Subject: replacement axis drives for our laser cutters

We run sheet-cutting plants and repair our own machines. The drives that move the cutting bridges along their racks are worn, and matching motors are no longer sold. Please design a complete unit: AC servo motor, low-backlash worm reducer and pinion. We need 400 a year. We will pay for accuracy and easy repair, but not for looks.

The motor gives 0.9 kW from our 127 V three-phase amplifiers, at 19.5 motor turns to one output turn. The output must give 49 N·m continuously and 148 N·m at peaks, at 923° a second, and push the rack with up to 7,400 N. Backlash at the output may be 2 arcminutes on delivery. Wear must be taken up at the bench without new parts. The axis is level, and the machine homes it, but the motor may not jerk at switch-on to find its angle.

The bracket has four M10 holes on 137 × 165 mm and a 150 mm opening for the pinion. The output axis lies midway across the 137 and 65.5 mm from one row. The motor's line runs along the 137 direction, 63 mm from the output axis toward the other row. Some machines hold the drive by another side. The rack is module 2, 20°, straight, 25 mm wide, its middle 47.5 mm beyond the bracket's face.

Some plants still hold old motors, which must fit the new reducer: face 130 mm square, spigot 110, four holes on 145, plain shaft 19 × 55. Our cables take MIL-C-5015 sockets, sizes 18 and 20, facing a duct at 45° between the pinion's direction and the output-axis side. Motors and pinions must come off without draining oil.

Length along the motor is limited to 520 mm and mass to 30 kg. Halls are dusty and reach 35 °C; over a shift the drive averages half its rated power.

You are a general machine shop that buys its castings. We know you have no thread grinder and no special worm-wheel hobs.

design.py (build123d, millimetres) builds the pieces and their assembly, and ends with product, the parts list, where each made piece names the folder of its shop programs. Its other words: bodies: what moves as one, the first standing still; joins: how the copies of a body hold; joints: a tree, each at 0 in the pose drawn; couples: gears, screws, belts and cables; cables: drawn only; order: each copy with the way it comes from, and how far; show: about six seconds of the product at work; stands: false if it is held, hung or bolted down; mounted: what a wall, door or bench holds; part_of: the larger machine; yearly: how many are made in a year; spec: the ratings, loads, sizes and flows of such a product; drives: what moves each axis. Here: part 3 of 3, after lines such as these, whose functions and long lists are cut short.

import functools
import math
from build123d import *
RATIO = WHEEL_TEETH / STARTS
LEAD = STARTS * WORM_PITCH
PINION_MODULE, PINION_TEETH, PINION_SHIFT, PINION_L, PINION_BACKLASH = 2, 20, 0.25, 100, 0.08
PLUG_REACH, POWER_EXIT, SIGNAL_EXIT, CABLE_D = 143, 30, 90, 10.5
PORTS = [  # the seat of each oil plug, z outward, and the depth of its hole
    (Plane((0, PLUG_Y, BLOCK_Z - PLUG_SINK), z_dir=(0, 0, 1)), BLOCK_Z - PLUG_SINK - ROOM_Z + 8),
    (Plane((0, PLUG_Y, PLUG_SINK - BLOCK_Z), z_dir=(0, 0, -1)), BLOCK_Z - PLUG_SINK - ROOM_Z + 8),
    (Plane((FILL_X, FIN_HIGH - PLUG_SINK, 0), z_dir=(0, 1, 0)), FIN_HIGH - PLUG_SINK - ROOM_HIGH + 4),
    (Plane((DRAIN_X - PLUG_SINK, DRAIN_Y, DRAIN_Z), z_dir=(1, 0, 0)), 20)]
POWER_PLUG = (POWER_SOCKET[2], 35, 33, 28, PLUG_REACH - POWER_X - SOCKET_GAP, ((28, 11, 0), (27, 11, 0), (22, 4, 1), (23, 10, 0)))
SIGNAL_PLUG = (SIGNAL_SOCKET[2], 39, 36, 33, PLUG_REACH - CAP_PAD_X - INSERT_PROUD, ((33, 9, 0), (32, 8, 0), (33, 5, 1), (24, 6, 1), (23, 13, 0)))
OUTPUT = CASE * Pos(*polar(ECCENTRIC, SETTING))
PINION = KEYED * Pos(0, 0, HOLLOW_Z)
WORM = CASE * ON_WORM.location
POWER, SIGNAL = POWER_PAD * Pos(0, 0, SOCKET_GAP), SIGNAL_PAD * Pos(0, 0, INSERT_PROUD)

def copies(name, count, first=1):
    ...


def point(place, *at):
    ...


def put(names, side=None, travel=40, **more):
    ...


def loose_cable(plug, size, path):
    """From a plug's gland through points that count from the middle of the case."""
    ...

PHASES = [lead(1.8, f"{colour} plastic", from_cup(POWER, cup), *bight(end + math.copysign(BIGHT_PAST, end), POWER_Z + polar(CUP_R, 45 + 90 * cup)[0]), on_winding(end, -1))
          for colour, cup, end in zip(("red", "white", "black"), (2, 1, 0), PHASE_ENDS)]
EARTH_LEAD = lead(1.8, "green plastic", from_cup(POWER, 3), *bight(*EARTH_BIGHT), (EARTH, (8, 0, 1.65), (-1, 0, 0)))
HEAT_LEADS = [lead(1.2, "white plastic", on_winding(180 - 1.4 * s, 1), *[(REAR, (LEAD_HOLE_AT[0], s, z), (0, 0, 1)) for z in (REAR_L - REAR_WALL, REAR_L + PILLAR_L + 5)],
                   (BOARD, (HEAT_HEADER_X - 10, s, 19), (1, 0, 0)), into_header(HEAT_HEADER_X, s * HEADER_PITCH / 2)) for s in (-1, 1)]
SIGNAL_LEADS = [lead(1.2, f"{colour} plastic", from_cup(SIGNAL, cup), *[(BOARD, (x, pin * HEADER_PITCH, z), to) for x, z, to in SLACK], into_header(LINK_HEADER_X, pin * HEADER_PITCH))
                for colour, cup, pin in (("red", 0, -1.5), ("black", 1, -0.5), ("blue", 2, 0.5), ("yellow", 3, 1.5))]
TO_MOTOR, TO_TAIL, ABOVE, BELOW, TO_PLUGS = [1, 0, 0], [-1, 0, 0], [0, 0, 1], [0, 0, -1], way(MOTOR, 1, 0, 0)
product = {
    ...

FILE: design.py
    "bodies": {
        "frame": ["Housing-1"],
        "output": ["Hollow shaft-1", "Worm wheel-1", "Wheel key-1", *copies("Output bearing cone", 2), "Pinion shaft-1", "Pinion key-1", "End disc-1", "Disc bolt-1", "Pinion circlip-1", "Retaining washer-1", "Retaining screw-1"],
        "input": ["Worm shaft-1", *copies("Worm bearing inner ring", 2), "Locknut-1", "Tail bearing inner ring-1", "Tail circlip-1", "Coupling hub-1", "Outer wedge sleeve-1", "Inner wedge sleeve-1", "Pressure ring-1", *copies("Coupling screw", 4),
                  "Motor shaft-1", "Rotor-1", "Rotor key-1", "Front bearing inner ring-1", "Rear bearing inner ring-1", "Shaft circlip-1", "Disc hub-1", "Hub set screw-1", "Code disc-1", "Encoder magnet-1"]},
    # Threadlocker holds the retaining screw (10 N m), the disc bolt, the coupling screws, the hub's set screw, the neck plug and the screws of cap and board.
    "joins": [
        ["Worm wheel-1", "Hollow shaft-1", "press"], ["Rotor-1", "Motor shaft-1", "glue"], ["Code disc-1", "Disc hub-1", "glue"], ["Encoder magnet-1", "Disc hub-1", "glue"], ["Motor plate-1", "Stator stack-1", "glue"],
        ["Inner wedge sleeve-1", "Motor shaft-1", "press"], ["Outer wedge sleeve-1", "Coupling hub-1", "press"],  # they slide in, and the four coupling screws wedge them tight
        *[[clip, seat, "snap"] for clip, seat in (("Bearing circlip-1", "Housing-1"), ("Bearing circlip-2", "Front shield-1"), ("Pinion circlip-1", "Hollow shaft-1"), ("Shaft circlip-1", "Motor shaft-1"), ("Tail circlip-1", "Worm shaft-1"))],
        *[[f"{name}-{k}", f"Bearing cover-{k}", "press"] for name in ("Output bearing cup", "Output seal") for k in (1, 2)],
        *[[f"Cover O ring-{k}", f"Bearing cover-{k}", "snap"] for k in (1, 2)],  # stretched over the spigot, it drops into its groove; there is no catch
        *[[name, "Hollow shaft-1", "press"] for name in copies("Output bearing cone", 2)],
        *[[name, "Worm shaft-1", "press"] for name in (*copies("Worm bearing inner ring", 2), "Tail bearing inner ring-1")],
        *[[name, "Motor shaft-1", "press"] for name in ("Front bearing inner ring-1", "Rear bearing inner ring-1")],
        *[[name, "Housing-1", "press"] for name in ("Input seal-1", "Tail cap-1", *copies("Slot plug", 2), *copies("Plate pin", 4))],  # the rubber of seals, cap and slot plugs, and the pins' ridges, are oversize but drawn at the size of their holes
        ["Motor seal-1", "Front shield-1", "press"], ["Lead bush-1", "Rear shield-1", "press"],
        *[[name, "Encoder cap-1", "press"] for name in copies("Cap insert", 4)]],  # melted in, knurls and all
    "joints": [
        {"name": "output", "type": "hinge", "on": "frame", "moves": "output", "at": point(OUTPUT, 0, 0, 0), "axis": ABOVE},
        {"name": "motor", "type": "hinge", "on": "frame", "moves": "input", "at": point(WORM, 0, 0, 0), "axis": TO_MOTOR}],
    "couples": [{"follows": "motor", "drive": "output", "ratio": RATIO, "between": ["Worm shaft-1", "Worm wheel-1"]}],
    # 3 N m continuous and 9 peak at 3000 rpm, times 19.5 at 85 per cent
    "drives": [{"joint": "output", "by": ["Stator stack-1", "Rotor-1"], "rated": 49, "peak": 148, "speed": 923, "brake": False}],
    # Power rail: the host's amplifier, three phases, 127 V, 4.6 A (14 A peak), by the power cable and socket to the winding; its fourth core earths the rear shield.
    # Encoder rail: the same amplifier, 5 V, 0.3 A at most, by the signal cable and socket to J1 of the encoder board, which answers on an RS-485 pair with a TVS array at J1.
    # From switch-on the board's magnetic sensor gives the rotor's angle for commutation; the code disc refines it, and the host homes the axis.
    # The winding's thermostat reaches J2 of the board. There is no brake and no fan; the stop button is the host's and opens the amplifier's contactor.
    "cables": [
        *PHASES, EARTH_LEAD, *HEAT_LEADS, *SIGNAL_LEADS,
        loose_cable(POWER * Rot(0, 0, 180 - POWER_EXIT), POWER_PLUG, [(240, -3, 112), (203, 6, 118), (162, -4, 114), (144, -40, 98), (142, -100, 66), (117, -154, 42)]),
        loose_cable(SIGNAL * Rot(0, 0, 180 - SIGNAL_EXIT), SIGNAL_PLUG, [(323, 20, 150), (285, 7, 147), (253, -19, 128), (201, -90, 80), (153, -155, 42)])],
    "order": [
        put("Housing-1"),
        {"group": "wheel set", "steps": [put("Hollow shaft-1"), put("Wheel key-1", [0, -1, 0], 15), put("Worm wheel-1", ABOVE, 90), put("Output bearing cone-1", ABOVE, 50), put("Output bearing cone-2", BELOW, 50)]},
        *[{"group": f"cover {k}", "steps": [put(f"Bearing cover-{k}"), put(f"Output bearing cup-{k}", side, 25), put(f"Cover shim-{k}", side, 35), put(f"Cover O ring-{k}", side, 30)]} for k, side in ((1, BELOW), (2, ABOVE))],
        put("@cover 2", BELOW, 50), put(copies("Cover screw", 12, 13), BELOW, 30),
        put("@wheel set", ABOVE, 140), put("@cover 1", ABOVE, 50), put(copies("Cover screw", 12), ABOVE, 30),
        {"group": "worm set", "steps": [put("Worm shaft-1"), *[put([f"Worm bearing inner ring-{k}", f"Worm bearing outer ring-{k}"], TO_MOTOR, 90) for k in (1, 2)], put("Locknut-1", TO_MOTOR, 60)]},
        put("@worm set", TO_MOTOR, 245, lead=LEAD, at=point(WORM, 0, 0, 0)), put("Worm shim-1", TO_MOTOR, 100), put("Bearing circlip-1", TO_MOTOR, 100), put("Input seal-1", TO_MOTOR, 100),
        put(["Tail bearing inner ring-1", "Tail bearing outer ring-1"], TO_TAIL, 35), put("Tail circlip-1", TO_TAIL, 25), put("Tail cap-1", TO_TAIL, 15),
        put("Output seal-1", ABOVE, 20), put("Output seal-2", BELOW, 20),
        *[put(f"{name}-{k + 1}", list(seat.z_dir), 25) for k, (seat, _) in enumerate(PORTS) for name in ("Sealing ring", "Oil plug")],  # polyglycol oil VG 220 goes in before the last plug, and isn't drawn
        put("Neck plug-1", ABOVE, 20), put("Slot plug-1", ABOVE, 20), put("Slot plug-2", BELOW, 20), put(copies("Rating plate", 2), [0, 1, 0], 25), put(copies("Plate pin", 4), [0, 1, 0], 25),
        put("Pinion circlip-1", BELOW, 25),
        {"group": "pinion", "steps": [put("Pinion shaft-1"), put("Pinion key-1", [0, 1, 0], 15)]},
        put("@pinion", ABOVE, 115), put("Retaining washer-1", BELOW, 25), put("Retaining screw-1", BELOW, 45), put("End disc-1", ABOVE, 10), put("Disc bolt-1", ABOVE, 30),
        put("Adapter plate-1", TO_MOTOR, 15), put(copies("Plate screw", 4), TO_MOTOR, 30),
        {"group": "rotor set", "steps": [put("Motor shaft-1"), put("Rotor key-1", TO_PLUGS, 15), put("Rotor-1", TO_MOTOR, 120), put(["Rear bearing inner ring-1", "Rear bearing outer ring-1"], TO_MOTOR, 45)]},
        {"group": "rear end", "steps": [put("Rear shield-1"), put("Wave washer-1", TO_TAIL, 45), put("Earth tag-1", TO_TAIL, 45), put("Earth lock washer-1", TO_TAIL, 45), put("Earth screw-1", TO_TAIL, 50), put("Lead bush-1", TO_MOTOR, 15)]},
        {"group": "cap", "steps": [put("Encoder cap-1"), put(copies("Cap insert", 4), TO_PLUGS, 10), put("Signal socket gasket-1", TO_PLUGS, 10), put("Signal socket-1", TO_PLUGS, 20), put(copies("Socket screw", 4, 5), TO_PLUGS, 20)]},
        {"group": "coupling", "steps": [put("Coupling hub-1"), put(["Outer wedge sleeve-1", "Inner wedge sleeve-1"], TO_MOTOR, 15), put("Pressure ring-1", TO_MOTOR, 15), put(copies("Coupling screw", 4), TO_TAIL, 45)]},
        {"group": "motor", "steps": [
            put("Front shield-1"), put(["Front bearing inner ring-1", "Front bearing outer ring-1"], TO_MOTOR, 40), put("Bearing circlip-2", TO_MOTOR, 25),
            put("@rotor set", TO_MOTOR, 100), put("Shaft circlip-1", TO_TAIL, 65), put("Motor seal-1", TO_TAIL, 60),
            put(["Stator stack-1", "Stator winding-1"], TO_MOTOR, 130), put("@rear end", TO_MOTOR, 70), put(copies("Tie bolt", 4), TO_MOTOR, 115), put("Motor plate-1", TO_PLUGS, 10),
            put("Power socket gasket-1", TO_PLUGS, 10), put("Power socket-1", TO_PLUGS, 20), put(copies("Socket screw", 4), TO_PLUGS, 20),  # the leads are drawn out through its hole and soldered first
            put("Disc hub-1", TO_MOTOR, 20), put("Hub set screw-1", TO_PLUGS, 10), put("Code disc-1", TO_MOTOR, 10), put("Encoder magnet-1", TO_MOTOR, 10),
            put(copies("Pillar", 3), TO_MOTOR, 15), put("Encoder board-1", TO_MOTOR, 10), put(copies("Board screw", 3), TO_MOTOR, 15),  # phasing: direct current from U to V and W draws the rotor onto a pole, and the board stores that angle
            put("Cap gasket-1", TO_MOTOR, 35), put("@cap", TO_MOTOR, 35), put([*copies("Cap screw", 4), *copies("Small cap screw", 2)], TO_MOTOR, 75), put("@coupling", TO_TAIL, 45)]},
        put("@motor", TO_MOTOR, 90), put(copies("Motor washer", 4), TO_MOTOR, 10), put(copies("Motor lock washer", 4), TO_MOTOR, 10), put(copies("Motor bolt", 4), TO_MOTOR, 30),
        put("Power plug-1", TO_PLUGS, 25), put("Signal plug-1", TO_PLUGS, 25)],
    "show": [{"move": {"output": 360}, "seconds": 2.5}, {"move": {"output": 270}, "seconds": 1}, {"move": {"output": 0}, "seconds": 2.5}],
    "stands": False, "mounted": ["Housing-1"], "part_of": "laser cutting machine",
    "spec": {"grams": 23000, "volts": 127, "watts": 900,
             "loads": [{"joint": "output", "newton_metres": 148}, {"on": "Pinion shaft-1", "newtons": 7400, "way": [1, 0, 0], "at": point(PINION, 0, 0, PINION_L / 2)}]},
}
